**Hand-over after the customer visit: robotic lawn mower**

The customer supplies garden machines to a large tool manufacturer, which sells them under several labels and reopens the price every year. They need a battery robotic mower that works inside a buried boundary wire and charges itself. Each label wants its own colour on the same machine.

- Volume: 30,000 a year.
- Cost aim: 160 euros ex works without dock, with a 3% cut expected each year.
- Cut: at least 180 mm wide. The owner must be able to change the height, from 25 mm or lower to 55 mm or higher.
- Supply: 18 V battery, 1.5 hours of mowing at a mean draw of 48 W.
- Slopes up to 35%, at 0.3 m/s or more.
- Size, from the dock's shelter: 680 mm long, 410 mm wide, 275 mm high at most. Mass 9.5 kg at most, since the owner carries it with one hand.
- Obstacles: it must notice a push of 20 N on its nose, and survive running into a wall at full speed.
- Weather: outdoors from spring to autumn, rain and sun, hosed clean. IP25.
- Safety: IEC 60335-2-107, including guarding of the blades and stopping when lifted or when the user hits stop.
- Service: the owner changes blades and the dealer changes the battery, neither of them opening the electronics.

The dock exists and stays. Its charger gives 20.5 V and 3 A through a tongue on an arm that reaches over the mower's nose. The tongue is 74 mm wide, 8 mm high and 40 mm long, with one contact on each flank, and its middle is 182 mm above the plate that the mower drives on to.

Our own shop moulds plastics and rubber, turns, mills, presses and assembles. Regular suppliers do castings, sheet metal, extrusions, springs, wire parts, foam, circuit boards, motors and battery packs.

---

**What the lawn asks of it**

I take 8.2 kg, so 80.4 N. On a 35% slope the weight pulls back with 80.4 × 0.33 = 27 N. Rolling in grass, at a tenth of the load, adds 8 N. On 200 mm wheels that is 35 N × 0.1 m / 2 = 1.75 N m a wheel.

For a knock on a wheel I put the whole weight on one corner, doubled for shock: 160 N. A fall off a kerb can bring several times that, so shaft and mount are to be drop-tested. Running into a wall at 0.35 m/s, the 6.8 kg behind the shell bring ½ × 6.8 × 0.35² = 0.4 J.

**Steering without a steering gear**

Two driven rear wheels steer by their difference in speed, and two casters follow in front. One caster would be cheaper. With the centre of mass about 100 mm ahead of the axle, though, it brings the tipping edge beside it in from 143 to 117 mm.

Each wheel has a 42 mm brushless gearmotor, 2.2 N m rated at 33 rpm. Both are 98 mm long and lie on one line, with 40 mm between them for leads, which keeps the mower 370 mm wide. A moulded mount holds a 12 × 21 × 5 bearing and a lip seal outboard of the gearbox. The wheel's middle is 42 mm beyond that bearing, so 160 N bends the 12 mm shaft to 160 × 42 / 170 = 40 MPa. A 4 mm cross pin carries the torque into a slot in the wheel's hub; at its hole, 20 mm from the wheel's middle, the shaft sees 160 × 20 / 74 = 43 MPa. At the 4.5 N m peak each end presses on the polypropylene with 4,500 / (2 × 10.5) = 214 N over 36 mm², or 6 MPa.

**Cutting, and changing the height with one twist**

A disc with three swinging blades cuts a 200 mm circle at 3,100 rpm. A 60 W motor drives it directly; a belt would add pulleys, a tensioner and a second shaft with its bearings. Each 2.5 g blade pulls with 0.0025 × 325² × 0.083 = 22 N, which a shoulder screw in a brass insert takes, at 0.5 MPa on its 5.6 × 8 mm seat; a strike on a stone is to be tested.

To change the height I could move the whole chassis on its wheels, but that means moving two sealed drives. I move only the cutter: its motor stands in a cup that slides in a fixed guide. A lifting motor loses on price. A fine thread would need many turns, so the knob turns a drum with two steep ramps, and 160 degrees lifts the cup 40 mm over nine click stops.

Such ramps run back. The cutter's 10 N, with up to 2 N from its bellows, gives 12 × 90 / (2π) = 172 N mm, or 0.17 N m, at the knob. Two ball plungers of at least 6 N, at 30 mm radius in 48 degree notches, hold 2 × 6 × 1.11 × 30 = 400 N mm, or 0.40 N m. The cup rests on the ramps by its weight, so it can ride up over a molehill. Throat and foot of the guide are 58 mm apart with 0.2 mm play a side, which allows 0.4 degrees of tilt.

The guard behind and beside the disc moves with the cutter, and so stays 6 mm below the blades at every setting.

**The shell is the bumper**

A switched bumper strip would feel only the nose, and the mower needs a shell anyway. The shell therefore floats on four rubber posts, and magnets over three-axis Hall sensors read its shift. I estimate 8 N/mm for the four, so the 2 mm trip comes at 16 N. On the slope the 1.4 kg shell sags 4.5 / 8 = 0.6 mm, well short of that.

After 6 mm, two cups under the nose meet rubber buffers, estimated at 40 N/mm each. At 8 mm, posts and buffers have taken ½ × 8 × 8² + ½ × 80 × 2² = 416 N mm, the energy of its speed. Until they brake, the drives add 2 × 2.2 / 0.1 = 44 N at rated torque, or 352 N mm over 8 mm, and more at their peak; their braking time must be worked out, and the buffers stiffened to suit. Rigid pedestals stop it at 8.5 mm.

**Keeping water out**

Electronics and motors sit in a closed chassis of tub and cover. A 4 mm sponge cord, squeezed to 2.8 mm, seals the joint under 14 screws. A bellows seals the moving cup, an O-ring the knob's stem, and a membrane vent lets the air breathe. The battery has its own bay, opened from below. The blades hang outside. Neither job opens the chassis's cover. A 17 mm hole for the pack's lead joins the bay to the electronics, so the bay's gasket guards them too.

**Energy and charging**

1.5 h × 48 W = 72 Wh, which is exactly what ten 18650 cells of 2.0 Ah hold, at 18 V and 4.0 Ah. But the dock's 20.5 V, less about 0.3 V in the charging diode, brings five cells in series to 4.04 V each, not 4.2 V, so to about 85%: 61 Wh, or 1.27 hours. A third row of cells would make up for that, but costs money, mass and a bigger bay. The pack therefore has ten 3.0 Ah cells of the same size, for 18 × 6.0 × 0.85 = 92 Wh, or 1.9 hours; they cost more, charge longer and, at 108 Wh when full, put the pack under the full freight rules for dangerous goods.

The dock's tongue spreads two sprung leaves in a socket in the nose. They press with about 2 N each, so docking friction stays far below the 16 N that would count as a bump.

**Stop and lift**

The stop button carries a magnet at each end, and two channels each read both. A pressed, lost or reversed magnet opens the motor supply. Each caster drops 10 mm when the nose is lifted, and a magnet on its stem leaves a sensor.

**Materials and tools for 30,000 a year**

This volume pays for moulds, so most made pieces are moulded.

- ASA for what stands most in the sun. Shell, trim, wheel covers and pointer take the label's colour, and so does the rubber keypad mat; the rest is the same for all.
- Polypropylene for skirt, wheels and blade shield; with 30% glass for tub and battery cover, which must stay flat on their seals.
- PA6 with 30% glass for guide, cup, disc, mounts and forks, which carry bearings, sliding or impact.
- Acetal for the ramps, EPDM for posts, buffers and bellows.

The cup's sliding wall has no draft, so its mould parts on the axis. The caster wheels are two equal halves from one mould. Blades are stamped and hardened, the disc's hub is turned from aluminium, and the caster axles are headed. Motors, pack, bearings, seals and magnets are bought. Two sizes of thread-forming screw hold the housings.

**Leads**

Looms from the nose follow the tub's walls through moulded forks to one main board. Only the console's lead crosses the joint, with a loop that lets the cover stand beside the tub. The charging lead ends in an M12 plug in the tub's front wall, reached from below with the shell on.

**Order of assembly**

Caster bushes and drives go into the tub first, then bellows, guide, the cutter's cup with motor and ramps, blade shield, casters, boards and seal. The cover comes with its console fitted. Knob, lid, battery, disc, blades and wheels follow. Then the shell snaps on, and its charging plug is screwed in from below; for service inside the chassis these two come off first, the plug before the shell.

**Check against the brief**

- Cut: met, 200 mm wide (180 asked) and 20 to 60 mm high (25 to 55).
- Supply: 18 V met. Running time is met by calculation: the dock fills a new pack to 92 Wh, and 72 Wh are needed, which leaves 20 Wh for ageing and cold.
- Slope and speed: met in torque, 1.75 of 2.2 N m, at 0.35 m/s on 18 V. At the empty pack's 15 V it may drop to 0.35 × 15 / 18 = 0.29 m/s, under the 0.3 asked, so the motors need a faster winding. Grip on wet grass is to be tested.
- Size: met, 615 × 370 × 247 mm of 680 × 410 × 275.
- Mass: 8.2 of 9.5 kg by estimate, to be weighed.
- 20 N push and full-speed bump: to be tested, since both rest on estimated rubber stiffness, and the bump on braking time too.
- IP25 and IEC 60335-2-107: to be tested, except for the stop on lifting, which is missed at the rear grip.
- Sun: ASA lasts; the cover's ABS, the clear lid and the polypropylene skirt and wheels need UV-stable grades and a weathering test.
- Boundary wire: coils sit in the nose; their reading is to be tested.
- Dock: fits the tongue, 74 × 8 mm, in a socket 28 mm high and at least 85 mm wide at the tongue's height, between leaves 72 mm apart; docking on a worn plate is to be tested.
- Label colours, blade and battery service: met; five pieces change colour, and both jobs leave the chassis's cover shut.
- Cost: not costed, so 160 euros and 3% a year aren't shown; quotes are needed. Direct cutter drive, hand-set height, the common chassis and the equal wheel halves serve it; the 3.0 Ah cells work against it.

Weak spots, still open:

- The cut ends 85 mm inside the tyres, so a strip stays along walls; the customer has yet to say if that will do.
- The tyres are uncovered at the rear. An off-centre bump in reverse leaves, by estimate, under 2 mm between shell and lugs. Tolerances may use that up, so the shell's edge there must be raised.
- The root of the lid's finger tab is a sharp corner and may crack first; it needs a radius.

The worst, which I don't accept: a lift by the rear grip alone leaves the casters loaded, and only the tilt sensor sees it, while the blades may still turn. The grip needs a sensor that opens the motor supply as soon as a hand takes hold, at the price of one more moving part and lead. Still to be worked out are a sprung bar that leaves room for four fingers, and a sensor that reads the bar's magnet through the tub's rear wall. Whether the bump sensors feel a lift by the shell's tail, which bypasses the grip, is to be tested.

The model below still has a grip that feels nothing. That holds up its release.

design.py (build123d, millimetres) builds the pieces and their assembly, and ends with product, the parts list, where each made piece names the folder of its shop programs. Its other words: bodies: what moves as one, the first standing still; joins: how the copies of a body hold; joints: a tree, each at 0 in the pose drawn; after: joints that move first; holds_by: the pair that keeps a setting, or hand, or load; lifted: off the floor for this move; stops: copies that meet at the end of a range; followers: pushed along until they touch; rolls: how it runs on the floor; springs: their two ends; cables: drawn only; order: each copy with the way it comes from, and how far; show: about six seconds of the product at work; along: threaded on before the wire is fixed; slings: cloth or cord fast to two bodies; bends: pressed aside as the other moves; yearly: how many are made in a year; spec: the ratings, loads, sizes and flows of such a product; turn: leaves its place by turning; drives: what moves each axis; tolerances: datums, sizes and fits that matter, by piece. Part 1 of 4:

FILE: design.py
import functools
import math

from build123d import *

# The origin is on the ground under the rear axle; the nose points to -y and +x is the mower's left.

# Thread-forming screws: diameter, length, head diameter, head height; their pilot holes, clearance holes and bosses
BIG_SCREW, BIG_PILOT, BIG_CLEAR, BIG_BOSS = (4.2, 13, 8, 3.5), 3.3, 4.8, 8.4
SMALL_SCREW, SMALL_PILOT, SMALL_CLEAR, SMALL_BOSS = (2.9, 9.5, 5.5, 2.4), 2.3, 3.4, 6
M4_CLEAR = 4.5
DRAFT, SHUT_OFF, CHAMFER = 1.5, 3.5, 0.5  # SHUT_OFF: the lean of faces on which a mould's halves close
WALL_R, ROOT_R, SEAT_R = 1.5, 0.8, 0.4  # inside corners of mouldings: between walls, at the roots of ribs and bosses, and beside a mating piece
LEAD_IN = 18  # degrees, on the edges that an O-ring is pushed over, ISO 3601-2
PRESS = 0.08  # of a knurled pin's shank in a moulded hole; its knurl stands 0.15 higher and isn't drawn

# Shell
SHELL_T = 3
RIM_Z, BEAD_H, BEAD_W = 75, 9.5, 3.5
TAIL_Z = 162  # lower edge behind the wheels; it clears their lugs when a bump pushes the shell ahead
ARCH_X, ARCH_SWEEP = 177, 2.6  # the wheel arch's edge at the axle, swept in toward the tail
SOFT = 999  # a blend that takes the whole facet
# The hood is a net of ribs round its left half, from nose to tail. A rib gives its blend along the outline and the blend
# at its crown, then runs up: foot, waist, wall top, ledge, shoulder, crest, crown, console opening, the opening's flange.
HOOD_BLENDS = (0, SOFT, 5, 4, 14, SOFT, None, 2.5, 0)
HOOD = [
    (SOFT, 60, (0, -482, 60), (0, -477, 120), (0, -472, 156), (0, -465, 178), (0, -457, 203), (0, -428, 209), (0, -370, 217), (0, -264, 228), (0, -263, 216)),
    (10, 60, (44, -480, 60), (45, -475, 120), (52, -470, 156), (56, -463, 178), (56, -455, 201), (50, -426, 207), (52, -370, 215), (45, -262, 227), (44, -261, 216)),
    (12, 60, (84, -465, 60), (84, -459, 120), (86, -453, 156), (87, -448, 172), (86, -440, 192), (72, -415, 204), (58, -368, 214.5), (49, -261, 225.5), (48, -260, 216)),
    (22, 60, (121, -446, 60), (120, -438, 120), (119, -431, 150), (118, -426, 162), (114, -418, 178), (94, -402, 200), (70, -362, 213), (56, -254, 225.5), (55, -253, 216)),
    (SOFT, 60, (131, -370, 60), (129, -370, 120), (126, -370, 158), (124, -370, 167), (121, -368, 181), (101, -360, 204), (76, -330, 216.5), (61, -222, 227), (60, -222, 216)),
    (SOFT, 40, (144, -255, 60), (141, -255, 120), (138, -255, 175), (128, -255, 184), (125, -255, 200), (107, -250, 220), (84, -240, 225.5), (68, -170, 230.5), (67, -170, 216)),
    (3, 40, (146, -127, 60), (143, -124, 128), (140, -115, 195), (132, -113, 201), (129, -107, 216), (116, -97, 229), (98, -92, 232), (75, -92, 233), (74, -92, 216)),
    (4, 45, (200, -122, 60), (199, -121, 130), (197, -115, 178), (196, -110, 195), (195, -101, 212), (193, -80, 224), (166, -58, 234), (77, -50, 233.5), (76, -50, 216)),
    (SOFT, 28, (200, -14, 60), (199, -14, 130), (197, -13, 173), (196, -11, 187), (194.5, -9, 199), (192, -4, 214), (160, -10, 245), (79, -6, 233), (78, -6, 216)),
    (8, 12, (200, 95, 60), (199, 93, 130), (197, 90, 168), (196, 88, 178), (194, 83, 186), (191, 73, 195), (153, 41, 239), (81, 38, 232), (80, 37, 216)),
    (8, 8, (108, 112, 60), (107, 110, 130), (106, 107, 175), (105, 102, 188), (104, 94, 202), (103, 79, 217), (102, 54, 230), (63, 47, 231.5), (62, 46, 216)),  # the tail stands proud of the grip
    (12, 8, (88, 125, 60), (87, 123, 130), (86, 120, 175), (85, 114, 190), (84, 103, 205), (83, 85, 222), (81, 58, 232.5), (46, 55, 232), (45, 54, 216)),
    (SOFT, 8, (0, 125, 60), (0, 123, 130), (0, 120, 175), (0, 114, 190), (0, 104, 205), (0, 88, 222), (0, 65, 233), (0, 57, 232.5), (0, 56, 216)),
]
# The bumper wraps nose and flanks. A rib gives its blend, the rim (x, y), the outer and inner crease, and its root inside the hood.
BUMPER_BLENDS = (0, 2.5, 1.2, 2.5, 3, 0, 0)
BUMPER = [
    (SOFT, (0, -493.5), (0, -485, 112), (0, -477, 118), (0, -460, 126)),
    (9, (48, -491), (47, -482.5, 112), (42, -475, 118), (38, -457, 126)),
    (7, (88, -482), (86, -477, 89), (71, -474, 99), (62, -452, 105)),
    (SOFT, (124, -468), (122, -463, 89), (103, -461, 100), (86, -440, 106)),
    (16, (161, -441), (154, -436, 89), (127, -446, 102), (101, -426, 111)),
    (9, (165, -400), (150, -395, 148), (123, -406, 168), (106, -390, 177)),
    (14, (168.5, -280), (156, -274, 160), (137, -256, 179), (116, -256, 197)),
    (9, (171.5, -205), (166, -208, 104), (140, -180, 116), (120, -175, 125)),
    (0, (175.5, -95), (170, -95, 104), (143, -95, 115), (120, -95, 124)),
]
# Raised links beside the console opening: x, y of the front end, length, top
LINKS, LINK_W, LINK_SKEW = [(78, -154, 50, 234.5), (83, -94, 72, 236.5)], 10, 3.5
LINK_SLOT = (20, 35, 4, 2)  # from, to, width, depth
# The raised panel ahead of the console runs out into the hood: y, half width, height at its edge and in the middle
PANEL = [(-266, 47, 227.8, 229.2), (-372, 41, 214.8, 215.5)]

# Top trim
TRIM_T = 2.4
TRIM_PLAN = [(38, -441, 14), (57, -470, 0), (135, -450, 0), (131.5, -111, 2), (101, -111, 5), (94, -138, 20), (94, -170, 10), (100, -202, 10), (89, -286, 300), (69, -394, 22), (30, -401, 100)]
TRIM_BROW = [(45, 199), (84, 187), (118, 172.5)]  # its lower edge across the nose: x, z
TRIM_FLANK = [(-480, 160), (-90, 210.5)]  # and along the flank: y, z
TRIM_SCREWS = [(0, -420, 200), (92, -368, 191), (106, -250, 204), (109, -140, 215)]  # x, y, floor of the pocket
TRIM_PEG, WELL_DRAIN = (104, -205, 215.5), 3.5  # a locating peg, and the hole that drains its well

# Skirt
SKIRT_INSET, SKIRT_T = 1.5, 3.8
SKIRT_FLANGE, SKIRT_FLANGE_T, GUSSET_T, GUSSET_Z = 22, 4.2, 2.2, 47  # gussets stand behind the teeth and beside the screws
TEETH, TOOTH_PITCH, TOOTH_ROOT, TOOTH_TIP, TOOTH_Z, COMB_Z = 9, 27, 16, 4.5, 46.5, 67
SKIRT_CORNER = [(122, 63), (126.5, 55), (129, 43), (133, 43), (136, 54), (180, 50)]  # lower edge round the corner: x, z
SKIRT_FLANK = [(-416, 50), (-411, 49), (-408, 32), (-384, 31), (-364, 36), (-352, 42), (-139, 36), (-133, 33), (-90, 29)]  # y, z
SKIRT_END = [(-99, 29), (-118, RIM_Z)]
SKIRT_SCREWS = [(35, -478), (89, -467), (134, -440), (153, -395), (154, -200), (156, -140)]
SKIRT_TOWER, SKIRT_TOWER_T = (143, -325, 132), 2.4  # x, y, top

# Charging socket
PORT_Z, PORT_H, PORT_TOP_W, PORT_FOOT_W, PORT_R = 174.5, 35, 99, 82, 8
PORT_FACE_Y, PORT_RAKE, PORT_BACK_Y, PORT_T = -468.5, 17.4, -428, 2.6
PORT_SCREW, PORT_LUG_T = (12, -420), 3.2
CONTACT_T, CONTACT_W, CONTACT_X, CONTACT_SCREW_X, CONTACT_BOSS = 0.5, 8, 36, 24, 8
CONTACT_R, CONTACT_HEEL, CONTACT_LEG, CONTACT_TIP, CONTACT_FLARE = 1.5, 5, 20, 6, 25
CONTACT_UP, CONTACT_PRELOAD = 8, 0.2  # under the socket's roof, out of the rain; the slot's edge holds each leaf sprung
TAG, P_CLIP, P_CLIP_UP, P_CLIP_BOSS = (3.2, 5.5, 0.3, 12, 3), (5, 10, 1.2, 10.5, 15.5), 6, 11  # the charge lead's solder tags and clip

# Tub and chassis cover
TUB_W, TUB_FRONT, TUB_REAR, TUB_R, TUB_T = 220, -412, 86, 30, 3
JOINT_Z, FLOOR_Z, TROUGH_Z, TROUGH_Y = 140, 90, 56, -42
FLANGE_W, FLANGE_H, EAR_OUT = 7.5, 6, 11
COVER_GATES = (-320, -30)  # y of the gates on the cover's flange; the tub's is relieved there
CORD_D, CORD_OUT, GROOVE_W, GROOVE_H = 4, 2.6, 4.8, 2.8  # a sponge cord, squeezed 30% by about 0.3 N a mm
EAR_ROWS, EAR_END_X = (-350, -255, -160, -60, 50), 55
EAR_GUSSET, EAR_GUSSET_PITCH = (2.2, 12.5), 12.4  # thickness and height; one stands on each side of a screw
DOWEL_Y, DOWEL = -207, (5, 8)  # two pegs beside the spindle locate the cover
GRIP_W, GRIP_OUT, GRIP_H, GRIP_T = 94, 29, 34, 3.5  # room for four fingers: 87 wide, 26 across and 28 deep
BAY_Y, BAY_W, BAY_D, BAY_R, BAY_TOP, BAY_SCREW = 49, 103, 45, 4, 132, (62, 17)
PACK, PACK_SOCKET, PACK_LEAD, PACK_LEAD_HOLE = (99, 41, 72), (12, 7, 8), (38, 61), 17  # ten 18650 cells in their case, with a socket on top
HATCH_W, HATCH_D, HATCH_T, HATCH_RIB, HATCH_KEEL = 138, 62, 2.5, 3, 8
GASKET, GASKET_SQUEEZE, BATTERY_PAD = (115, 58, 4, 6), 1.4, (40, 24, 5, 3)  # closed-cell foam: width, depth, thickness, corner
NOSE_DECK_Z, REAR_DECK_Z, STEP_Y, COVER_DRAFT = 160, 178, -282, 5
VENT_AT, VENT_HOLE = (-88, -130), 10
LEAD_Z, LEAD_HOLE, LEAD_SOCKET, LEAD_PLUG = 122, 16.5, (16, 20, 4, 15, 19), (12, 8.5, 19, 26, 29)  # M12 connector, IEC 61076-2-101, in the tub's front wall

# Shell float
POSTS = [(62, -335, NOSE_DECK_Z), (94, 12, REAR_DECK_Z)]
POST_H, POST_D, POST_BALL, POST_HOLE, POST_NECK, SOCKET_PITCH, SOCKET_T, SOCKET_DROP = 32, 22, 16, 12, 13.4, 32, 3, 2
POST_FOOT_D, POST_TOP_D = 26, 15  # the flange that it stands on, and its shank below the ball
BUMP_AT, BUMP_TUBE, BUMP_Z, BUMP_MAGNET = (85, -185), 11, 182, (8, 3)  # a magnet on each side, over a three-axis sensor; its tube touches nothing
# The sensors trip at 2 mm. After FLOAT two cups of the shell meet rubber buffers, which take the rest of a bump at full speed;
# only a harder knock brings the cups on to the buffers' pedestals, at STROKE.
FLOAT, STROKE = 6, 8.5
BUFFER_AT, BUFFER_Z, BUFFER_D, BUFFER_H, BUFFER_PEG, BUFFER_GRIP, BUFFER_CUP_Z, BUFFER_CUP_T = (78, -396), 168, 28, 14, 13, 0.4, 164, 1.9

# Console
DECK_Z, TRAY_Z, TRAY_Y = 218, 211, -120  # ahead of the display the deck steps down, and drains over its front
CONSOLE_PLAN = [(47.5, -255, 6), (60.5, -170, 50), (67, -92, 50), (69, 31, 10), (35, 45, 30)]
KEYS, KEY_PITCH, KEY_Y, KEY_D = 5, 15, -56, 9
DISPLAY_Y, DISPLAY, WINDOW = -95, (27, 27, 3.5), (34, 24, 1, 3)
RAIN_AT, RAIN_SEAL, RAIN_WASHER, RAIN_DISH = (4.5, 38), (3, 6, 1), (3.2, 7, 0.5), (22, 8.4, 1.4)  # in a dish, one drop bridges the 2 mm between the washers
LID_T, LID_Z, LID_OPEN, LID_STOP_Z = 2.2, 221, 100, 213.8
HINGE_Y, HINGE_Z, HINGE_PIN, KNUCKLE_X, KNUCKLE_T, HINGE_EAR_T, HINGE_EAR_R, HINGE_EAR_PITCH = -243.5, 221, (3, 18), 36.5, 3.4, 3.5, 3.4, 8.5
CATCH_AT, CATCH_Z, CATCH_GAP, SMALL_MAGNET = (0, -43), 221.5, 0.5, (5, 3)  # two magnets hold the lid shut
# The lid's ribs: blend, rim (x, y), shoulder (x, y, z), and the edge of its sloping plateau (x, y)
LID = [
    (SOFT, (0, -250), (0, -249, 233), (0, -238)),
    (7, (47.5, -250), (46.5, -249, 232.5), (38, -237)),
    (30, (59.5, -170), (57.5, -170, 235.5), (42, -152)),
    (12, (66.5, -92), (64, -92, 237), (37, -124)),
    (9, (59, -33), (57, -36, 233.5), (20, -106)),
    (SOFT, (0, -32), (0, -35, 234), (0, -105)),
]
PLATEAU_Y, PLATEAU_Z, PLATEAU_SLOPE = -238, 236, 0.06
TAB_W, TAB_OUT, TAB_Z = 40, 8, 231.5
STOP_Y, STOP_W, STOP_D, STOP_TOP, STOP_BEVEL, STOP_T, STOP_TRAVEL = 9.5, 97, 37, 246, 5, 2.3, 4
SURROUND_W, SURROUND_D, SURROUND_TOP, SURROUND_T, SURROUND_SCREW_X = 115, 50, 231, 2.4, 62
SURROUND_DRAIN, SURROUND_DRAIN_X = (10, 3), 30  # two notches in the foot of its rear wall let the rain out: width and height
BUTTRESS = (124, 14, 13.5)  # at the surround's ends: width over both, depth, and its middle behind the button's
STOP_SPRING_X, STOP_SPRING_D, STOP_WIRE, STOP_MAGNET_X, STOP_MAGNET, STOP_GUIDE = 20, 11, 0.8, 36, (8, 3), (12, 3.4)

# Cutter and its height unit, drawn at the middle setting
CUTTER_Y, CUT_Z, LIFT, KNOB_TURN, CLICKS = -160, 40, 40, 160, 9
BLADE_L, BLADE_W, BLADE_T, BLADE_HOLE, BLADE_BEVEL = 35, 18, 0.6, 6.4, 20
BLADE_R, CUT_R, BLADES, SHOULDER = 78, 100, 3, (6, 1)
INSERT, INSERT_BOSS = (4, 5.6, 8), 12  # a heat-set insert, 6.3 over its knurl, is drawn at the size of its hole
DISC_R, DISC_T, DISC_Z = 88, 3, 41
FENCE = (29.2, 8)  # radius and height of the disc's labyrinth round the shield's collar
HUB_Z, HUB_D, HUB_FLANGE, HUB_BOSS_D, HUB_H, HUB_PILOT, HUB_PCD, HUB_SET_Z = 48, 40, 7, 20, 17, (14, 3), 28, 12
SPINDLE_D, SPINDLE_FLAT, MOTOR_D, MOTOR_L, MOTOR_PCD, MOTOR_PILOT = 8, 3.5, 57, 55, 38, 25
CUP_Z, CUP_TOP, CUP_R, CUP_T, CUP_FLOOR, SHIELD_PCD, SHIELD_SEAT = 68, 182, 41, 2.6, 4, 68, 7
FOLLOWER_Z, FOLLOWER, FOLLOWER_BOSS, FOLLOWER_IN = 176, (5, 22), 11, 24
FOLLOWER_HEAD, FOLLOWER_CLIP, FOLLOWER_GROOVE = (8, 2), (4, 9), 8.1  # the pins pull out once their clips are off, and free cam and motor
OUTLET_R, OUTLET = 34.5, (8, 14, 2.8)  # the motor's lead leaves upward beside it, outside the cam: the outlet's width, height and reach past the lead's middle
SHIELD_R, SHIELD_T, SHIELD_Z, SHIELD_RIM_Z = 106, 2.5, 66.5, 46
GUARD_R, GUARD_Z, GUARD_AHEAD, GUARD_SLOTS, GUARD_SLOT = 108, 34, 70, 11, 7  # behind and beside the blades the guard reaches 6 below them
WELL_R, WELL_Z, GUIDE_PCD, GUIDE_EARS, GUIDE_FLANGE, GUIDE_RIB_H = 66, 131, 154, 6, 3.4, 10
GUIDE_FOOT, GUIDE_THROAT, GUIDE_TOP, GUIDE_PLAY, LANDS, LAND_W = 100, 158, 202.5, 0.2, 4, 25  # the cup bears at the foot and at the throat in every setting
CAP_T, CAP_PCD, STEM_GROOVE, CAM_CLIP, CAM_CLIP_T = 2.5, 98, 205.5, (8, 16), 1  # without the knob, the cam hangs on the guide's cap by a clip
BELLOWS_IN, BELLOWS_OUT, BELLOWS_WALL, BELLOWS_FOLDS, BELLOWS_LIP, BELLOWS_SQUEEZE = 46.2, 64.6, 3.1, 5, 2, 0.4  # the wall is measured along the radius
COLLAR_H, BAND = 9, (7, 0.6, 8, 3.5)  # an ear clamp holds the bellows' collar on the cup: width, thickness, and its ear's width and height
CAM_Z, CAM_TOP, CAM_TUBE_R, CAM_R, CAM_T, CAM_ROOT_R = 149, 201.8, 23, 29, 2.5, 1.2
STEM_D, STEM_END_D, STEM_FLATS, STEM_TOP = 10, 9, 7, 227.3  # the O-ring drops over the slimmer end and its flats, and a cone leads it on to the stem
STEM_GLAND = (13.3, 2.6, 1.3)  # the O-ring's room in the cover: bore, depth, and the depth of the lead-in above it
KNOB_D, KNOB_Z, KNOB_TOP, KNOB_T, KNOB_SEAT, POINTER, POINTER_Y = 76, 212.5, 234, 2.2, 220, (12, 30, 2), -7
KNOB_STOP_R, KNOB_STOP_Z, KNOB_LUG = 21.5, 220.5, 90  # radius of the arcs that end its turn, the top of the one on the cover, and the angle of the one in the knob
PLUNGER_R, PLUNGER_Z, PLUNGER, PLUNGER_BALL, PLUNGER_STROKE, PLUNGER_SET, NOTCH_ANGLE = 30, 221.5, (6, 7, 6.5, 1), 5, 1.6, 0.3, 48

# Rear wheels and drives
WHEEL_R, WHEEL_X, TYRE_W, TREAD_R, LUGS, LUG_SPLIT, LUG_ROOT, LUG_TIP = 100, 163, 44, 91, 18, -4, 8.5, 4.5
WHEEL_RIM_R, WHEEL_LIP_R, WHEEL_T, WEB_Z = 86.5, 79, 3, 6
COVER_R, COVER_T, SPOKES, WINDOW_R, CAP_R, CAP_Z, HOOK_Z, HOOK_W = 73.5, 2, 6, 63, 23, 18.5, -8, 8.5
HOOK_PLAY = 0.2  # between the cover's barbs and the wheel's catch ring
SPOKE_ANGLE, LUG_ANGLE = 35, 2
WEB_RING_R, WEB_RING_ANGLE, WEB_RING = 33, 30, (4, 9, 1.2)  # raised rings on the web, seen between the spokes
MOUNT_X, MOUNT_W, MOUNT_T, MOUNT_PCD, MOUNT_HOLE, MOUNT_BOSS = 118, 59, 4, 66, 46, (27, 16)
GEARBOX_D, GEARBOX_L, DRIVE_MOTOR_L, GEARBOX_PCD = 42, 48, 50, 36
AXLE_D, CROSS_PIN, CROSS_PIN_X, WASHER_T, SCREW_SEAL = 12, (4, 30), 143, 1, (4.1, 7, 1)
BEARING, LIP_SEAL, MOTOR_RING = (12, 21, 5), (12, 22, 7), (49, 2)  # bearing 6801, seal DIN 3760, the O-ring of all three motors
BEARING_Z, BEARING_SEAT, SEAL_Z = 0.8, 20.98, 8.5  # heights above the mount's seat, and the bored size

# Casters
CASTER_X, CASTER_Y, TRAIL, CASTER_R, CASTER_W, CASTER_EDGE, CASTER_T, CASTER_DROP = 90, -378, 20, 37.5, 46, 17, 2.5, 10
CASTER_STEM_D, CASTER_STEM_TOP, TOWER_Z, CROWN_Z, FORK_T, CASTER_PIN_D = 8, 144, 125, 78, 4, 6
BUSH, CASTER_PIN_HEAD, STEM_CLIP, AXLE_CLIP, CLIP_T = (8, 10, 10, 15, 1), (10, 2), (6, 12), (5, 11), 0.7
TOWER_CAP, TOWER_CAP_Z = (14.7, 30, 1.5), 115  # a rubber cap shuts each caster's tower: bore as stretched, depth, wall

# Boards (length, width, thickness, corner), their screw holes and plugs
PCB_T = 1.6
MAIN_AT, MAIN_BOARD, MAIN_HOLES = (0, -11, 139), (190, 126, PCB_T, 4), [(x, y) for x in (-88, 0, 88) for y in (-57, 57) if x or y < 0]
WIRE_AT, WIRE_BOARD, WIRE_HOLES = (0, -388, 106), (136, 28, PCB_T, 3), [(-34, 0), (34, 0)]
KEYPAD_AT, KEYPAD_BOARD, KEYPAD_HOLES = (0, -25, 205.4), (104, 94, PCB_T, 3), [(x, y) for x in (-47, 47) for y in (-42, 12)]
HALL_Z, HALL_BOARD, HALL_HOLES, HALL_SHIFT = 150, (44, 24, PCB_T, 2), [(-18, -6), (18, -6)], 6
BUMP_BOARD_Z, BUMP_BOARD, BUMP_HOLES, BUMP_FORK = 168, (30, 24, PCB_T, 2), [(-11, -6), (11, -6)], (76, -125)
MAIN_PLUGS = {"left drive": (58, -54), "cutter": (20, -54), "right drive": (-58, -54), "battery": (48, 54), "charge": (74, 54), "left lift": (88, 2),
              "right lift": (-88, 2), "boundary": (-88, 18), "console": (-32, 56)}
KEYPAD_PLUGS = {"main": (-22, 16), "display": (0, -12), "left bump": (36, -4), "right bump": (-36, -4), "rain": (24, 16)}
WIRE_PLUG, HALL_PLUG = (-20, 6), (0, 7.5)

CENTRED = (Align.CENTER, Align.CENTER, Align.MIN)
HANGING = (Align.CENTER, Align.CENTER, Align.MAX)


# ---- Sculpted surfaces

def unit(v):
    size = math.hypot(*v)
    return tuple(c / size for c in v)


def mix(a, b, t):
    return tuple(p + (q - p) * t for p, q in zip(a, b))


def less(a, b):
    return tuple(p - q for p, q in zip(a, b))


def both_sides(ribs, closed):
    """The ribs of the left side, which starts on the centre line, and their mirror images."""
    right = [[(-x, y, z) for x, y, z in rib] for rib in (ribs[-2:0:-1] if closed else ribs[:0:-1])]
    return ribs + right if closed else right + ribs


def inset(ribs, depth, closed):
    """The same net with every facet moved inward by depth; the first and last point of a rib keep their height."""
    out = []
    for i, rib in enumerate(ribs):
        beside = [(way, ribs[(i + way) % len(ribs)]) for way in (-1, 1) if closed or 0 <= i + way < len(ribs)]
        out.append([])
        for j, p in enumerate(rib):
            normals = []
            for way, other in beside:
                for rise in (r for r in (-1, 1) if 0 <= j + r < len(rib)):
                    (a, b, c), (d, e, f) = less(other[j], p), less(rib[j + rise], p)
                    normals.append(unit([way * rise * v for v in (b * f - c * e, c * d - a * f, a * e - b * d)]))
            free, move = (1, len(beside) == 2, 0 < j < len(rib) - 1), (0, 0, 0)
            for _ in range(12):
                short = [-depth - sum(m * c for m, c in zip(move, n)) for n in normals]
                move = tuple(m + free[k] * sum(s * n[k] for s, n in zip(short, normals)) / len(normals) for k, m in enumerate(move))
            out[-1].append(tuple(c + m for c, m in zip(p, move)))
    return out


def blended(lines, blends, closed):
    """Splits parallel polylines into straight spans and corner blends: for each span, its Bezier points on every line."""
    count, spans, cuts = len(lines[0]), [], []
    for k in range(count if closed else count - 1):
        ends = []
        for line, back in zip(lines, blends):
            a, b, ra, rb = line[k], line[(k + 1) % count], back[k], back[(k + 1) % count]
            length = math.dist(a[:3], b[:3])
            ra, rb = (min(r, length * (1 if r == SOFT else 0.45)) for r in (ra, rb))
            ends.append((a, b, ra / length, rb / length))
        joined = all(back[k] == SOFT or back[(k + 1) % count] == SOFT for back in blends)
        cut = []
        for a, b, s, t in ends:
            if s + t > 0.9:
                full = 1 if joined else 0.9
                s, t = (full / 2, full / 2) if s == t else (full - t, t) if s > t else (s, full - s)
            cut.append((mix(a, b, s), mix(b, a, t)))
        cuts.append(cut)
    for k, cut in enumerate(cuts):
        if blends[0][k] and (closed or k):
            spans.append([(before[1], line[k], after[0]) for before, line, after in zip(cuts[k - 1], lines, cut)])
        if math.dist(cut[0][0][:3], cut[0][1][:3]) > 1e-6:
            spans.append(cut)
    return spans


def sculpt(ribs, along, up, closed):
    """A solid through a net of ribs: facets between its lines, blended along and up them, and flat faces where it ends."""
    patches, rims = [], ([], [])
    strips = blended(list(zip(*([(*p, r) for p, r in zip(rib, blends)] for rib, blends in zip(ribs, up)))), along, closed)
    for n, strip in enumerate(strips):
        lines = [[p[:3] for p in line] for line in zip(*strip)]
        column = blended(lines, [[p[3] for p in line] for line in zip(*strip)], False)
        patches += [Face.make_bezier_surface([list(row) for row in patch]) for patch in column]
        for rim, end in zip(rims, (0, -1)):
            rim.append(Edge.make_bezier(*(line[end] for line in lines)))
        if not closed and n in (0, len(strips) - 1):
            side = -1 if n else 0
            patches.append(Face(Wire([*(Edge.make_bezier(*patch[side]) for patch in column), Edge.make_line(lines[side][0], lines[side][-1])])))
    if closed:
        patches += [Face(Wire(rim)) for rim in rims]
    else:
        patches.append(Face(Wire([*rims[0], *rims[1], *(Edge.make_line(rib[0], rib[-1]) for rib in (ribs[0], ribs[-1]))])))
    return Solid(Shell(patches))


@functools.cache
def hood(depth=0.0):
    ribs, around = both_sides([list(rib[2:]) for rib in HOOD], True), HOOD + HOOD[-2:0:-1]
    up = [[rib[1] if blend is None else blend for blend in HOOD_BLENDS] for rib in around]
    return sculpt(inset(ribs, depth, True), [[rib[0] for rib in around]] * len(HOOD_BLENDS), up, True)


def rim_line(depth):
    """The plan of the shell's lower edge, moved in by depth."""
    wall = both_sides([[(*rib[1], 0), (*rib[1], 1)] for rib in BUMPER], False)
    return [rib[0][:2] for rib in inset(wall, depth, False)]


@functools.cache
def bumper(depth=0.0):
    upper = both_sides([list(rib[2:]) for rib in BUMPER], False)
    ribs = [[(*foot, 65), (*bead, RIM_Z + BEAD_H), (*wall, RIM_Z + BEAD_H + 1), *rest] for foot, bead, wall, rest in zip(rim_line(-0.4), rim_line(0.4), rim_line(BEAD_W), upper)]
    ribs = [rib + [(*rib[-1][:2], 65)] for rib in inset(ribs, depth, False)]
    creases = [rib[0] for rib in BUMPER[:0:-1] + BUMPER]
    rim = [r and SOFT for r in creases]
    return sculpt(ribs, [rim] * 3 + [creases] * 4, [BUMPER_BLENDS] * len(ribs), False)


# ---- Sketches and plain features

def mirrored(half):
    return [*half, *((-x, *rest) for x, *rest in reversed(half) if x)]


def rounded(corners):
    """A flat face through corners (x, y, radius)."""
    edges, ends = [], []
    for k, (x, y, r) in enumerate(corners):
        p = Vector(x, y)
        a, b = ((Vector(*corners[(k + way) % len(corners)][:2]) - p).normalized() for way in (-1, 1))
        half = math.radians(a.get_angle(b)) / 2
        ends.append((p + a * (r / math.tan(half)), p + b * (r / math.tan(half))))
        if r:
            edges.append(Edge.make_three_point_arc(ends[-1][0], p + (a + b).normalized() * (r / math.sin(half) - r), ends[-1][1]))
    edges += [Edge.make_line(ends[k - 1][1], ends[k][0]) for k in range(len(ends))]
    face = Face(Wire(edges))
    return face if face.normal_at().Z > 0 else -face


def paired(spots):
    return [p for x, *rest in spots for p in ([(x, *rest), (-x, *rest)] if x else [(x, *rest)])]


def ring_of(diameter, count, start=0, at=(0, 0)):
    turns = [math.radians(start + k * 360 / count) for k in range(count)]
    return [(at[0] + diameter / 2 * math.cos(a), at[1] + diameter / 2 * math.sin(a)) for a in turns]


def slope(degrees):
    return math.tan(math.radians(degrees))


def oblong(w, d, r, x=0, y=0):
    return [(x + a * w / 2, y + b * d / 2, r) for a, b in ((1, -1), (1, 1), (-1, 1), (-1, -1))]


def grown(corners, by):
    """A convex, anticlockwise outline moved outward."""
    out = []
    for k, (x, y, r) in enumerate(corners):
        (a, b), (c, d) = unit(less((x, y), corners[k - 1][:2])), unit(less(corners[(k + 1) % len(corners)][:2], (x, y)))
        reach = by / (1 + a * c + b * d)
        out.append((x + (b + d) * reach, y - (a + c) * reach, r and max(r + by, 0.5)))
    return out


def tapered(corners, z0, z1, draft=DRAFT):
    """The outline at z0, extruded to z1 and narrowing on the way."""
    face, height = rounded(corners), Vector(0, 0, abs(z1 - z0))
    solid = Solid.extrude_taper(face, height, draft) if draft else Solid.extrude(face, height)
    return Pos(0, 0, z0) * (solid if z1 > z0 else solid.mirror(Plane.XY))


def profile(points, plane=Plane.XZ):
    """A sketch through points (u, v) or (u, v, corner radius)."""
    return plane * rounded([(*p, 0)[:3] for p in points])


def slab(points, plane, start, end):
    return Solid.extrude(profile(points, plane.offset(start)), plane.z_dir * (end - start))


def peg(d, z0, z1, at=(0, 0), draft=0.0):
    """A round boss or hole, d across at z0, that widens by its draft toward z1."""
    plane, height = Plane((*at[:2], z0), z_dir=(0, 0, z1 - z0)), abs(z1 - z0)
    return Solid.make_cone(d / 2, d / 2 + height * slope(draft), height, plane) if draft else Solid.make_cylinder(d / 2, height, plane)


def rib(a, b, thick, z0, z1, draft=0.7):
    """A straight rib from a to b, thick at its root z0."""
    along = less(b, a)
    return Pos(*mix(a, b, 0.5)) * Rot(0, 0, math.degrees(math.atan2(along[1], along[0]))) * tapered(oblong(math.hypot(*along), thick, 0), z0, z1, draft)


def arc_rib(radius, thick, middle, angle, z0, z1, draft=0.55):
    """A curved rib about the z axis, thick at its root z0."""
    inner, outer = (Edge.make_circle(radius + way * thick / 2, Plane.XY, middle - angle / 2, middle + angle / 2) for way in (-1, 1))
    face = Face(Wire([outer, Edge.make_line(outer @ 1, inner @ 1), inner, Edge.make_line(inner @ 0, outer @ 0)]))
    solid = Solid.extrude_taper(face, Vector(0, 0, abs(z1 - z0)), draft)
    return Pos(0, 0, z0) * (solid if z1 > z0 else solid.mirror(Plane.XY))


def corner_edges(part, inside=True):
    """The edges at which a body has a sharp inside corner, or else an outside one."""
    seen, edges = {}, ShapeList()
    for face in part.faces():
        for edge in face.edges():
            normal = face.normal_at(edge @ 0.5)
            if edge in seen and normal.cross(seen[edge]).dot(edge % 0.5) * (-1 if inside else 1) > 0.5:
                edges.append(edge)
            seen[edge] = normal
    return edges


def above(z):
    return lambda edge: (edge @ 0.5).Z > z


def level(*heights):
    return lambda edge: any(all(abs((edge @ t).Z - z) < 0.01 for t in (0, 0.5, 1)) for z in heights)


def lies_on(solids):
    return lambda edge: any(solid.is_inside(edge @ 0.5, 0.01) for solid in solids)


def across(x, y, z, side=1):
    """A place whose z axis points out to the left (side 1) or right."""
    return Plane((side * x, y, z), x_dir=(0, side, 0), z_dir=(side, 0, 0)).location


def upward(x, y, z):
    return Pos(x, y, z) * Rot(180, 0, 0)


# ---- Floating shell

PORT_PLANE = Plane((0, PORT_BACK_Y, PORT_Z), x_dir=(1, 0, 0), z_dir=(0, -1, 0))
PORT_MOUTH = [(PORT_FOOT_W / 2, -PORT_H / 2, PORT_R), (PORT_TOP_W / 2, PORT_H / 2, PORT_R), (-PORT_TOP_W / 2, PORT_H / 2, PORT_R), (-PORT_FOOT_W / 2, -PORT_H / 2, PORT_R)]
PORT_SEAT_Z = PORT_Z + PORT_H / 2 + 0.6
SOCKET_SCREWS = [(x, y + way * SOCKET_PITCH / 2, z + POST_H - SOCKET_DROP) for x, y, z in paired(POSTS) for way in (-1, 1)]
TRIM_POCKET_T, SHELL_ROOT_R = 2.2, 0.5
ARCH_PLACE = Pos(ARCH_X, 0, WHEEL_R) * Rot(0, 0, ARCH_SWEEP)
BUMPS, BUFFERS = paired([BUMP_AT]), paired([BUFFER_AT])


@functools.cache
def skin(depth=0.0):
    return hood(depth) + bumper(depth)


def arch_cuts():
    left = ARCH_PLACE * Solid.make_box(100, 320, 400, Plane((0, -150, -150)))
    return [left, left.mirror(Plane.YZ)]


def under_cut():
    """All that lies below the shell's lower edge."""
    return slab([(-600, 0), (200, 0), (200, TAIL_Z), (60, TAIL_Z), (50, RIM_Z), (-600, RIM_Z)], Plane.YZ, -300, 300)


def port_cut():
    return PORT_PLANE * tapered(grown(PORT_MOUTH, 0.9), 55, 20, 1)


def trim_pockets(depth=0.0):
    return [peg(SMALL_BOSS + 0.8 + 2 * depth, z - depth, 245, (x, y), 1) for x, y, z in paired([*TRIM_SCREWS, TRIM_PEG])]


def link(x, y, length, top):
    """One of the raised links: a bar that widens on its outer side round a slot, and again at its end."""
    (start, end, wide, deep), out = LINK_SLOT, LINK_W - 4
    bar = [(-4, 0), (2, 3), (2, start - 8), (out + 1, start - 4), (out + 1, end + 3), (2, end + 6), (2, length - 6), (out, length - 5), (out, length), (-4, length - 2)]
    slot = tapered(oblong(wide, end - start, 1.2, (out - 3) / 2, (start + end) / 2), top, top - deep, 8)
    return Pos(x + 1, y) * Rot(0, 0, -LINK_SKEW) * (tapered([(*p, 0) for p in bar], top - 8, top, 8) - slot)


def hood_panel():
    def section(y, half, edge, middle):
        corners = [(half, y, edge), (half + 2, y, edge - 4), (-half - 2, y, edge - 4), (-half, y, edge)]
        return Wire([Edge.make_three_point_arc(corners[-1], (0, y, middle), corners[0]), *(Edge.make_line(a, b) for a, b in zip(corners, corners[1:]))])
    return Solid.make_loft([section(*row) for row in PANEL], ruled=True)


def buffer_cup(top):
    """It hangs round the left buffer, and ribs tie it to the nose and the flank, so that a bump doesn't bend the hood."""
    (x, y), bore = BUFFER_AT, BUFFER_D + 2 * FLOAT
    ties = [((x + way * 10, y), (x + way * 10, y - 75)) for way in (-1, 1)] + [((x, y), (x + 55, y))]
    cup = peg(bore + 2 * BUFFER_CUP_T, BUFFER_CUP_Z, top, (x, y), 0.55) + [rib(a, b, 2.6, top, BUFFER_CUP_Z + 1, 0.55) for a, b in ties]
    return cup - peg(bore, BUFFER_CUP_Z, top, (x, y), -0.7)


def outward(x, y, by):
    """A point further toward the shell's rim."""
    a, b = unit((x, min(0, y - CASTER_Y)))
    return x + a * by, y + b * by


@functools.cache
def make_shell():
    top = 245
    skirt = [(*p, RIM_Z) for p in paired(SKIRT_SCREWS)]
    big = [*skirt, *paired([SKIRT_TOWER]), *paired([(*PORT_SCREW, PORT_SEAT_Z)])]
    seats = [(x, y, z + POST_H + math.sqrt(POST_BALL**2 - 64) / 2) for x, y, z in paired(POSTS)]
    with BuildPart() as bosses:
        add([peg(BIG_BOSS - 0.8, z, z + 50, (x, y), 0.6) for x, y, z in big])
        add([peg(SMALL_BOSS, z, top, (x, y), 0.6) for x, y, z in SOCKET_SCREWS])
        add([peg(12, z, top, (x, y), 0.6) for x, y, z in seats])
        add([*(peg(BUMP_TUBE, BUMP_Z, top, at, 0.55) for at in BUMPS), buffer_cup(215), buffer_cup(215).mirror(Plane.YZ), *trim_pockets(TRIM_POCKET_T)])
        add([rib((x, y), outward(x, y, 20), 2.2, z + 50, z, 0.55) for x, y, z in skirt])
        holes = [peg(BIG_PILOT + 0.05, z, z + 34, (x, y), -0.55) for x, y, z in big] + [peg(SMALL_PILOT, z, z + 18, (x, y), -0.55) for x, y, z in SOCKET_SCREWS]
        holes += [peg(8, z, top, (x, y), -0.6) for x, y, z in seats]
        holes += [hole for at in BUMPS for hole in (peg(BUMP_MAGNET[0] + 0.1, BUMP_Z, BUMP_Z + BUMP_MAGNET[1], at), peg(BUMP_MAGNET[0] - 0.4, BUMP_Z, top, at, -0.55))]
        add(holes, mode=Mode.SUBTRACT)
        add(skin(SHELL_T / 2), mode=Mode.INTERSECT)
    with BuildPart() as links:
        add([hood_panel(), *(side for row in LINKS for side in (link(*row), link(*row).mirror(Plane.YZ)))])
        add(hood(SHELL_T / 2), mode=Mode.SUBTRACT)
    with BuildPart() as shell:
        add(skin())
        add(skin(SHELL_T), mode=Mode.SUBTRACT)
        add([under_cut(), *arch_cuts()], mode=Mode.SUBTRACT)
        fillet(corner_edges(shell.part), SHELL_ROOT_R)
        add(bosses.solids())
        fillet(corner_edges(shell.part).filter_by(lies_on([peg(BUFFER_D + 2 * FLOAT, BUFFER_CUP_Z, top, at) for at in BUFFERS])), ROOT_R)
        roots = corner_edges(shell.part).filter_by(lambda edge: (edge @ 0.5).Y > SKIRT_SCREWS[1][1] + BIG_BOSS)
        fillet(roots.filter_by(lies_on(holes), reverse=True), SHELL_ROOT_R)
        add(links.solids())
        screw_holes = [peg(SMALL_CLEAR, z - 5, z + 1, (x, y)) for x, y, z in paired(TRIM_SCREWS)]
        drains = [peg(WELL_DRAIN, z - 5, z + 1, (x, y)) for x, y, z in paired([TRIM_PEG])]
        add([port_cut(), *trim_pockets(), *screw_holes, *drains], mode=Mode.SUBTRACT)
    return shell.part


def trim_outline():
    """The room that the trim takes out of a skin laid over the hood."""
    with BuildPart() as room:
        add(tapered(mirrored(TRIM_PLAN), 150, 260, 0))
        add(slab([*TRIM_FLANK, (TRIM_FLANK[1][0], 270), (TRIM_FLANK[0][0], 270)], Plane.YZ, -200, 200), mode=Mode.INTERSECT)
        add(slab(mirrored([*TRIM_BROW, (150, TRIM_BROW[-1][1]), (150, 270)]), Plane.XZ, 0, 500), mode=Mode.INTERSECT)
    return room.part


@functools.cache
def make_top_trim():
    spots = paired(TRIM_SCREWS)
    with BuildPart() as bosses:
        add([*(peg(SMALL_BOSS, z, 245, (x, y), 0.6) for x, y, z in spots), *(peg(4.2, z + 1, 245, (x, y), 1) for x, y, z in paired([TRIM_PEG]))])
        add([peg(SMALL_PILOT, z, z + 20, (x, y), -0.55) for x, y, z in spots], mode=Mode.SUBTRACT)
        add(hood(-TRIM_T / 2), mode=Mode.INTERSECT)
    with BuildPart() as trim:
        add(trim_outline())
        add(hood(-TRIM_T), mode=Mode.INTERSECT)
        add(hood(-0.2), mode=Mode.SUBTRACT)
        add(bosses.solids())
    return trim.part


def skirt_end_cut():
    (y0, z0), (y1, z1) = SKIRT_END
    return slab([(y0, z0), (-60, z0), (-60, z1 + 5), (y1 + 5 * (y1 - y0) / (z1 - z0), z1 + 5)], Plane.YZ, -250, 250)


def skirt_towers(depth=0.0):
    x, y, top = SKIRT_TOWER
    return [peg(14.5 - 2 * depth, top - depth, RIM_Z - SKIRT_FLANGE_T - depth, (side * x, y), 1.2) for side in (1, -1)]


def along_rim(section):
    """A section (depth inside the shell's rim, z), swept round nose and flanks."""
    ribs = list(zip(*([(*p, z) for p in rim_line(depth)] for depth, z in section)))
    along = [rib[0] and SOFT for rib in BUMPER[:0:-1] + BUMPER]
    return sculpt(ribs, [along] * len(section), [[0] * len(section)] * len(ribs), False)


@functools.cache
def make_skirt():
    under, foot = RIM_Z - SKIRT_FLANGE_T, 20
    section = [(SKIRT_INSET + 0.8, foot), (SKIRT_INSET, RIM_Z), (SKIRT_FLANGE, RIM_Z), (SKIRT_FLANGE - 0.1, under), (SKIRT_INSET + SKIRT_T, under), (SKIRT_INSET + SKIRT_T - 1, foot)]
    gusset = [(SKIRT_INSET + 2, GUSSET_Z), (SKIRT_INSET + 2, under + 1), (SKIRT_FLANGE - 4.3, under + 1), (SKIRT_FLANGE - 4.5, under - 3), (SKIRT_INSET + SKIRT_T - 1, GUSSET_Z)]
    teeth = [(k - TEETH // 2) * TOOTH_PITCH for k in range(TEETH)]
    lines = [((x, -500), (x, -450)) for x in (*teeth, SKIRT_CORNER[2][0] + 2, -SKIRT_CORNER[2][0] - 2)]
    lines += [((x - 22, y + way * 6.5), (x + 22, y + way * 6.5)) for x, y in paired(SKIRT_SCREWS[3:]) for way in (-1, 1)]
    comb = [(x + way * w / 2, z) for x in teeth for way, w, z in ((-1, TOOTH_ROOT, COMB_Z), (-1, TOOTH_TIP, TOOTH_Z), (1, TOOTH_TIP, TOOTH_Z), (1, TOOTH_ROOT, COMB_Z))]
    comb = [*((-x, z) for x, z in reversed(SKIRT_CORNER)), *comb, *SKIRT_CORNER, (SKIRT_CORNER[-1][0], 0), (-SKIRT_CORNER[-1][0], 0)]
    with BuildPart() as skirt:
        add(along_rim(section))
        add([along_rim(gusset) & rib(a, b, GUSSET_T, RIM_Z, GUSSET_Z - 1, 0.55) for a, b in lines])
        add(slab(comb, Plane.XZ, -SKIRT_FLANK[0][0], 520), mode=Mode.SUBTRACT)
        add([slab([*SKIRT_FLANK, (SKIRT_FLANK[-1][0], 0), (SKIRT_FLANK[0][0], 0)], Plane.YZ, -250, 250), skirt_end_cut()], mode=Mode.SUBTRACT)
        add([*(peg(17, RIM_Z, under, p, -1) for p in paired(SKIRT_SCREWS)), *(peg(30, RIM_Z, under, p, -1) for p in paired([SKIRT_TOWER])), *skirt_towers()])
        add([*skirt_towers(SKIRT_TOWER_T), *(peg(BIG_CLEAR, under, 140, p) for p in paired([*SKIRT_SCREWS, SKIRT_TOWER]))], mode=Mode.SUBTRACT)
    return skirt.part


def make_charging_socket():
    """Its back wall lies on z = 0 and its mouth opens toward +z."""
    deep, seat = PORT_BACK_Y - PORT_FACE_Y, PORT_SEAT_Z - PORT_Z
    face = Plane((0, 0, deep), x_dir=(1, 0, 0), z_dir=(0, slope(PORT_RAKE), 1))
    with BuildPart() as socket:
        add(tapered(grown(PORT_MOUTH, 0.6), 0, deep + 10, 0.7))
        add(tapered(grown(PORT_MOUTH, -PORT_T + 0.2), deep + 10, PORT_T, 1), mode=Mode.SUBTRACT)
        fillet(corner_edges(socket.part), PORT_T / 2)
        split(bisect_by=face, keep=Keep.BOTTOM)
        chamfer(socket.faces().sort_by(Axis(face.origin, face.z_dir))[-1].edges(), 0.7)
        for side in (1, -1):
            x, reach = side * PORT_SCREW[0], PORT_SCREW[1] - PORT_BACK_Y
            add(tapered(oblong(14, PORT_LUG_T, 0, x, seat - PORT_LUG_T / 2), 0, -reach - 5, 0.5))
            add(tapered(oblong(BIG_CLEAR + 0.3, 8, 0, x, seat - PORT_LUG_T / 2), -reach - 5, -reach + BIG_CLEAR / 2, 1), mode=Mode.SUBTRACT)
            add(peg(SMALL_BOSS + 0.6, -CONTACT_BOSS, 0, (side * CONTACT_SCREW_X, CONTACT_UP), 1))
            add(peg(SMALL_PILOT, -CONTACT_BOSS, 1.3, (side * CONTACT_SCREW_X, CONTACT_UP)), mode=Mode.SUBTRACT)
            add(tapered(oblong(4.4, CONTACT_W + 0.6, 0, side * (CONTACT_X - CONTACT_T / 2 + CONTACT_PRELOAD + 2.2), CONTACT_UP), PORT_T, 0, 1), mode=Mode.SUBTRACT)
        add(peg(BIG_BOSS, -P_CLIP_BOSS, 0, (0, P_CLIP_UP), 0.6))
        add(peg(BIG_PILOT, -P_CLIP_BOSS, 0.5, (0, P_CLIP_UP)), mode=Mode.SUBTRACT)
    return socket.part


def make_charging_contact():
    """A leaf whose foot lies under z = 0 with its screw hole at the origin."""
    x, mid, flare = CONTACT_X - CONTACT_SCREW_X, -CONTACT_T / 2, math.radians(CONTACT_FLARE)
    path = [(-CONTACT_HEEL, mid), (x, mid), (x, mid + CONTACT_LEG), (x + CONTACT_TIP * math.sin(flare), mid + CONTACT_LEG + CONTACT_TIP * math.cos(flare))]
    with BuildPart() as contact:
        with BuildSketch(Plane.XZ):
            with BuildLine():
                FilletPolyline(*path, radius=CONTACT_R + CONTACT_T / 2)
            trace(line_width=CONTACT_T)
        extrude(amount=CONTACT_W / 2, both=True)
        Hole(SMALL_CLEAR / 2)
    return contact.part


def make_post_socket():
    """The post's ball snaps up through the eye; the top face lies on z = 0."""
    with BuildPart() as socket:
        with BuildSketch():
            SlotCenterToCenter(SOCKET_PITCH, 9, rotation=90)
            Circle(POST_BALL / 2 + 3)
        extrude(amount=-SOCKET_T)
        revolve(profile([(0, 0), (7.8, 0), (7.3, -1.4), (7.3, -2), (8, -SOCKET_T), (0, -SOCKET_T)]), mode=Mode.SUBTRACT)
        with Locations((0, SOCKET_PITCH / 2), (0, -SOCKET_PITCH / 2)):
            Hole(SMALL_CLEAR / 2)
    return socket.part


def make_shell_post():
    """Rubber of 70 Shore A. Its foot buttons into a hole of the chassis cover, whose top is z = 0; the neck is squeezed there, and seals it."""
    r, neck, foot, top = POST_D / 2, POST_NECK / 2, POST_FOOT_D / 2, POST_TOP_D / 2
    with BuildPart() as post:
        revolve(profile([(0, -TUB_T - 6), (neck - 1.7, -TUB_T - 6), (neck + 1, -TUB_T - 1), (neck + 1, -TUB_T), (neck, -TUB_T), (neck, 0), (foot, 0), (foot, 3, 1), (r, 5, 3), (top, POST_H - 9), (5.5, POST_H - 4), (0, POST_H - 4)]))
        with Locations((0, 0, POST_H)):
            Sphere(POST_BALL / 2)
    return post.part


def make_bump_buffer():
    """Rubber of 50 Shore A, about 40 N a mm; it is stretched over a peg of the chassis cover, and stands on z = 0."""
    r, bore = BUFFER_D / 2, (BUFFER_PEG - BUFFER_GRIP) / 2
    with BuildPart() as buffer:
        revolve(profile([(bore + 1, 0), (r, 0, 1), (r, BUFFER_H, 1), (bore + 1, BUFFER_H), (bore, BUFFER_H - 1), (bore, 1)]))
    return buffer.part


# ---- Chassis

TUB_PLAN = oblong(TUB_W, TUB_REAR - TUB_FRONT, TUB_R, 0, (TUB_FRONT + TUB_REAR) / 2)
EARS = paired([*((TUB_W / 2 + EAR_OUT, y) for y in EAR_ROWS), (EAR_END_X, TUB_FRONT - EAR_OUT), (EAR_END_X, TUB_REAR + EAR_OUT)])
DOWELS = paired([(TUB_W / 2 + EAR_OUT, DOWEL_Y)])
SPINDLE = (0, CUTTER_Y)
GUIDE_Z = WELL_Z + BELLOWS_LIP - BELLOWS_SQUEEZE
GUIDE_SCREWS = ring_of(GUIDE_PCD, GUIDE_EARS, 30, SPINDLE)
HATCH_SCREWS = paired([(BAY_SCREW[0], BAY_Y + way * BAY_SCREW[1]) for way in (-1, 1)])

HATCH_Z = TROUGH_Z - GASKET[2] + GASKET_SQUEEZE
CASTERS = paired([(CASTER_X, CASTER_Y)])
MAIN_SCREWS, WIRE_SCREWS, KEYPAD_SCREWS = ([(at[0] + x, at[1] + y) for x, y in holes] for at, holes in ((MAIN_AT, MAIN_HOLES), (WIRE_AT, WIRE_HOLES), (KEYPAD_AT, KEYPAD_HOLES)))
# The Hall boards lie face down on posts of the tub, over the casters' stems; the bump boards hang face up in the cover, under the shell's magnets.
HALL_PLACES = [Pos(*at, HALL_Z) * Rot(0, 0, turn) * Rot(0, 180, 0) * Pos(0, HALL_SHIFT) for at, turn in zip(CASTERS, (90, -90))]
BUMP_PLACES = [Pos(*at, BUMP_BOARD_Z - PCB_T) * Rot(0, 0, turn) * Pos(0, HALL_SHIFT) for at, turn in zip(BUMPS, (90, -90))]
HALL_SCREWS, BUMP_SCREWS = ([tuple((place * Pos(*hole)).position)[:2] for place in places for hole in holes] for places, holes in ((HALL_PLACES, HALL_HOLES), (BUMP_PLACES, BUMP_HOLES)))
AT_LEAD_SOCKET = Plane((0, TUB_FRONT + (JOINT_Z - LEAD_Z) * slope(DRAFT), LEAD_Z), x_dir=(-1, 0, 0), z_dir=(0, -1, -slope(DRAFT))).location
KEY_SPOTS = [((k - KEYS // 2) * KEY_PITCH, KEY_Y) for k in range(KEYS)]
LOOM_CLIPS = paired([(88, y) for y in (-300, -215, -110)])
PLUNGER_SPOTS = ring_of(2 * PLUNGER_R, 2, 90, SPINDLE)
SPRING_SPOTS = paired([(STOP_SPRING_X, STOP_Y)])
DISH_Z = DECK_Z - RAIN_DISH[2]
GLAND_Z = KNOB_SEAT - STEM_GLAND[1] - STEM_GLAND[2]
HINGE_EARS = [side * KNUCKLE_X + way * HINGE_EAR_PITCH / 2 for side in (1, -1) for way in (-1, 1)]


def tub_body(depth=0.0):
    with BuildPart() as body:
        add(tapered(grown(TUB_PLAN, -depth), JOINT_Z, TROUGH_Z + depth))
        add(slab([(-500, 0), (TROUGH_Y + 9 + depth, 0), (TROUGH_Y + depth, FLOOR_Z + depth), (-500, FLOOR_Z + depth)], Plane.YZ, -200, 200), mode=Mode.SUBTRACT)
        fillet(corner_edges(body.part), WALL_R + depth)
        fillet(corner_edges(body.part, inside=False).filter_by(level(JOINT_Z), reverse=True), WALL_R + TUB_T - depth)
    return body.part


def bay(depth=0.0):
    """The battery's room, open below."""
    with BuildPart() as room:
        add(tapered(grown(oblong(BAY_W, BAY_D, BAY_R, 0, BAY_Y), depth), TROUGH_Z, BAY_TOP + depth, 1))
        fillet(room.edges().group_by(Axis.Z)[-1], WALL_R + depth)
    return room.part


def ear(at, z0, z1):
    x, y = at
    root = (math.copysign(TUB_W / 2 + FLANGE_W - 2, x), y) if abs(x) > TUB_W / 2 else (x, y - math.copysign(EAR_OUT - FLANGE_W + 2, y))
    return [peg(BIG_BOSS + 1, z0, z1, at), rib(root, at, BIG_BOSS + 1, z0, z1, 0)]


def gusseted_ear(at):
    """An ear of the cover, tied to its wall by a gusset on each side of the screw."""
    (thick, high), top, tip = EAR_GUSSET, JOINT_Z + TUB_T, BIG_BOSS / 2 + 0.5
    turn = (0 if at[0] > 0 else 180) if abs(at[0]) > TUB_W / 2 else math.copysign(90, at[1])
    side = slab([(-EAR_OUT - 3, top - 1), (tip - 1.7, top - 1), (tip - 1.8, top + 1.5, 1), (-EAR_OUT - 3, top + high)], Plane.XZ, -20, 20)
    gussets = [side & rib((-20, y), (20, y), thick, top - 1, top + high + 1, 0.55) for y in (-EAR_GUSSET_PITCH / 2, EAR_GUSSET_PITCH / 2)]
    pad = tapered(oblong(EAR_OUT + tip - 4, EAR_GUSSET_PITCH + thick + 2.5, 1.5, (tip - EAR_OUT + 4) / 2), JOINT_Z, top, 2)
    return [Pos(*at) * Rot(0, 0, turn) * solid for solid in (pad, *gussets)]


def lead_hole(reach):
    return Plane((0, TUB_FRONT, LEAD_Z), z_dir=(0, -1, 0)) * peg(LEAD_HOLE, -TUB_T - 1, reach)


def gate_reliefs(rows, depth):
    return [tapered(oblong(4.4, 6, 1, x, y), JOINT_Z, JOINT_Z + depth, 5) for x, y in paired([(TUB_W / 2 + FLANGE_W, y) for y in rows])]
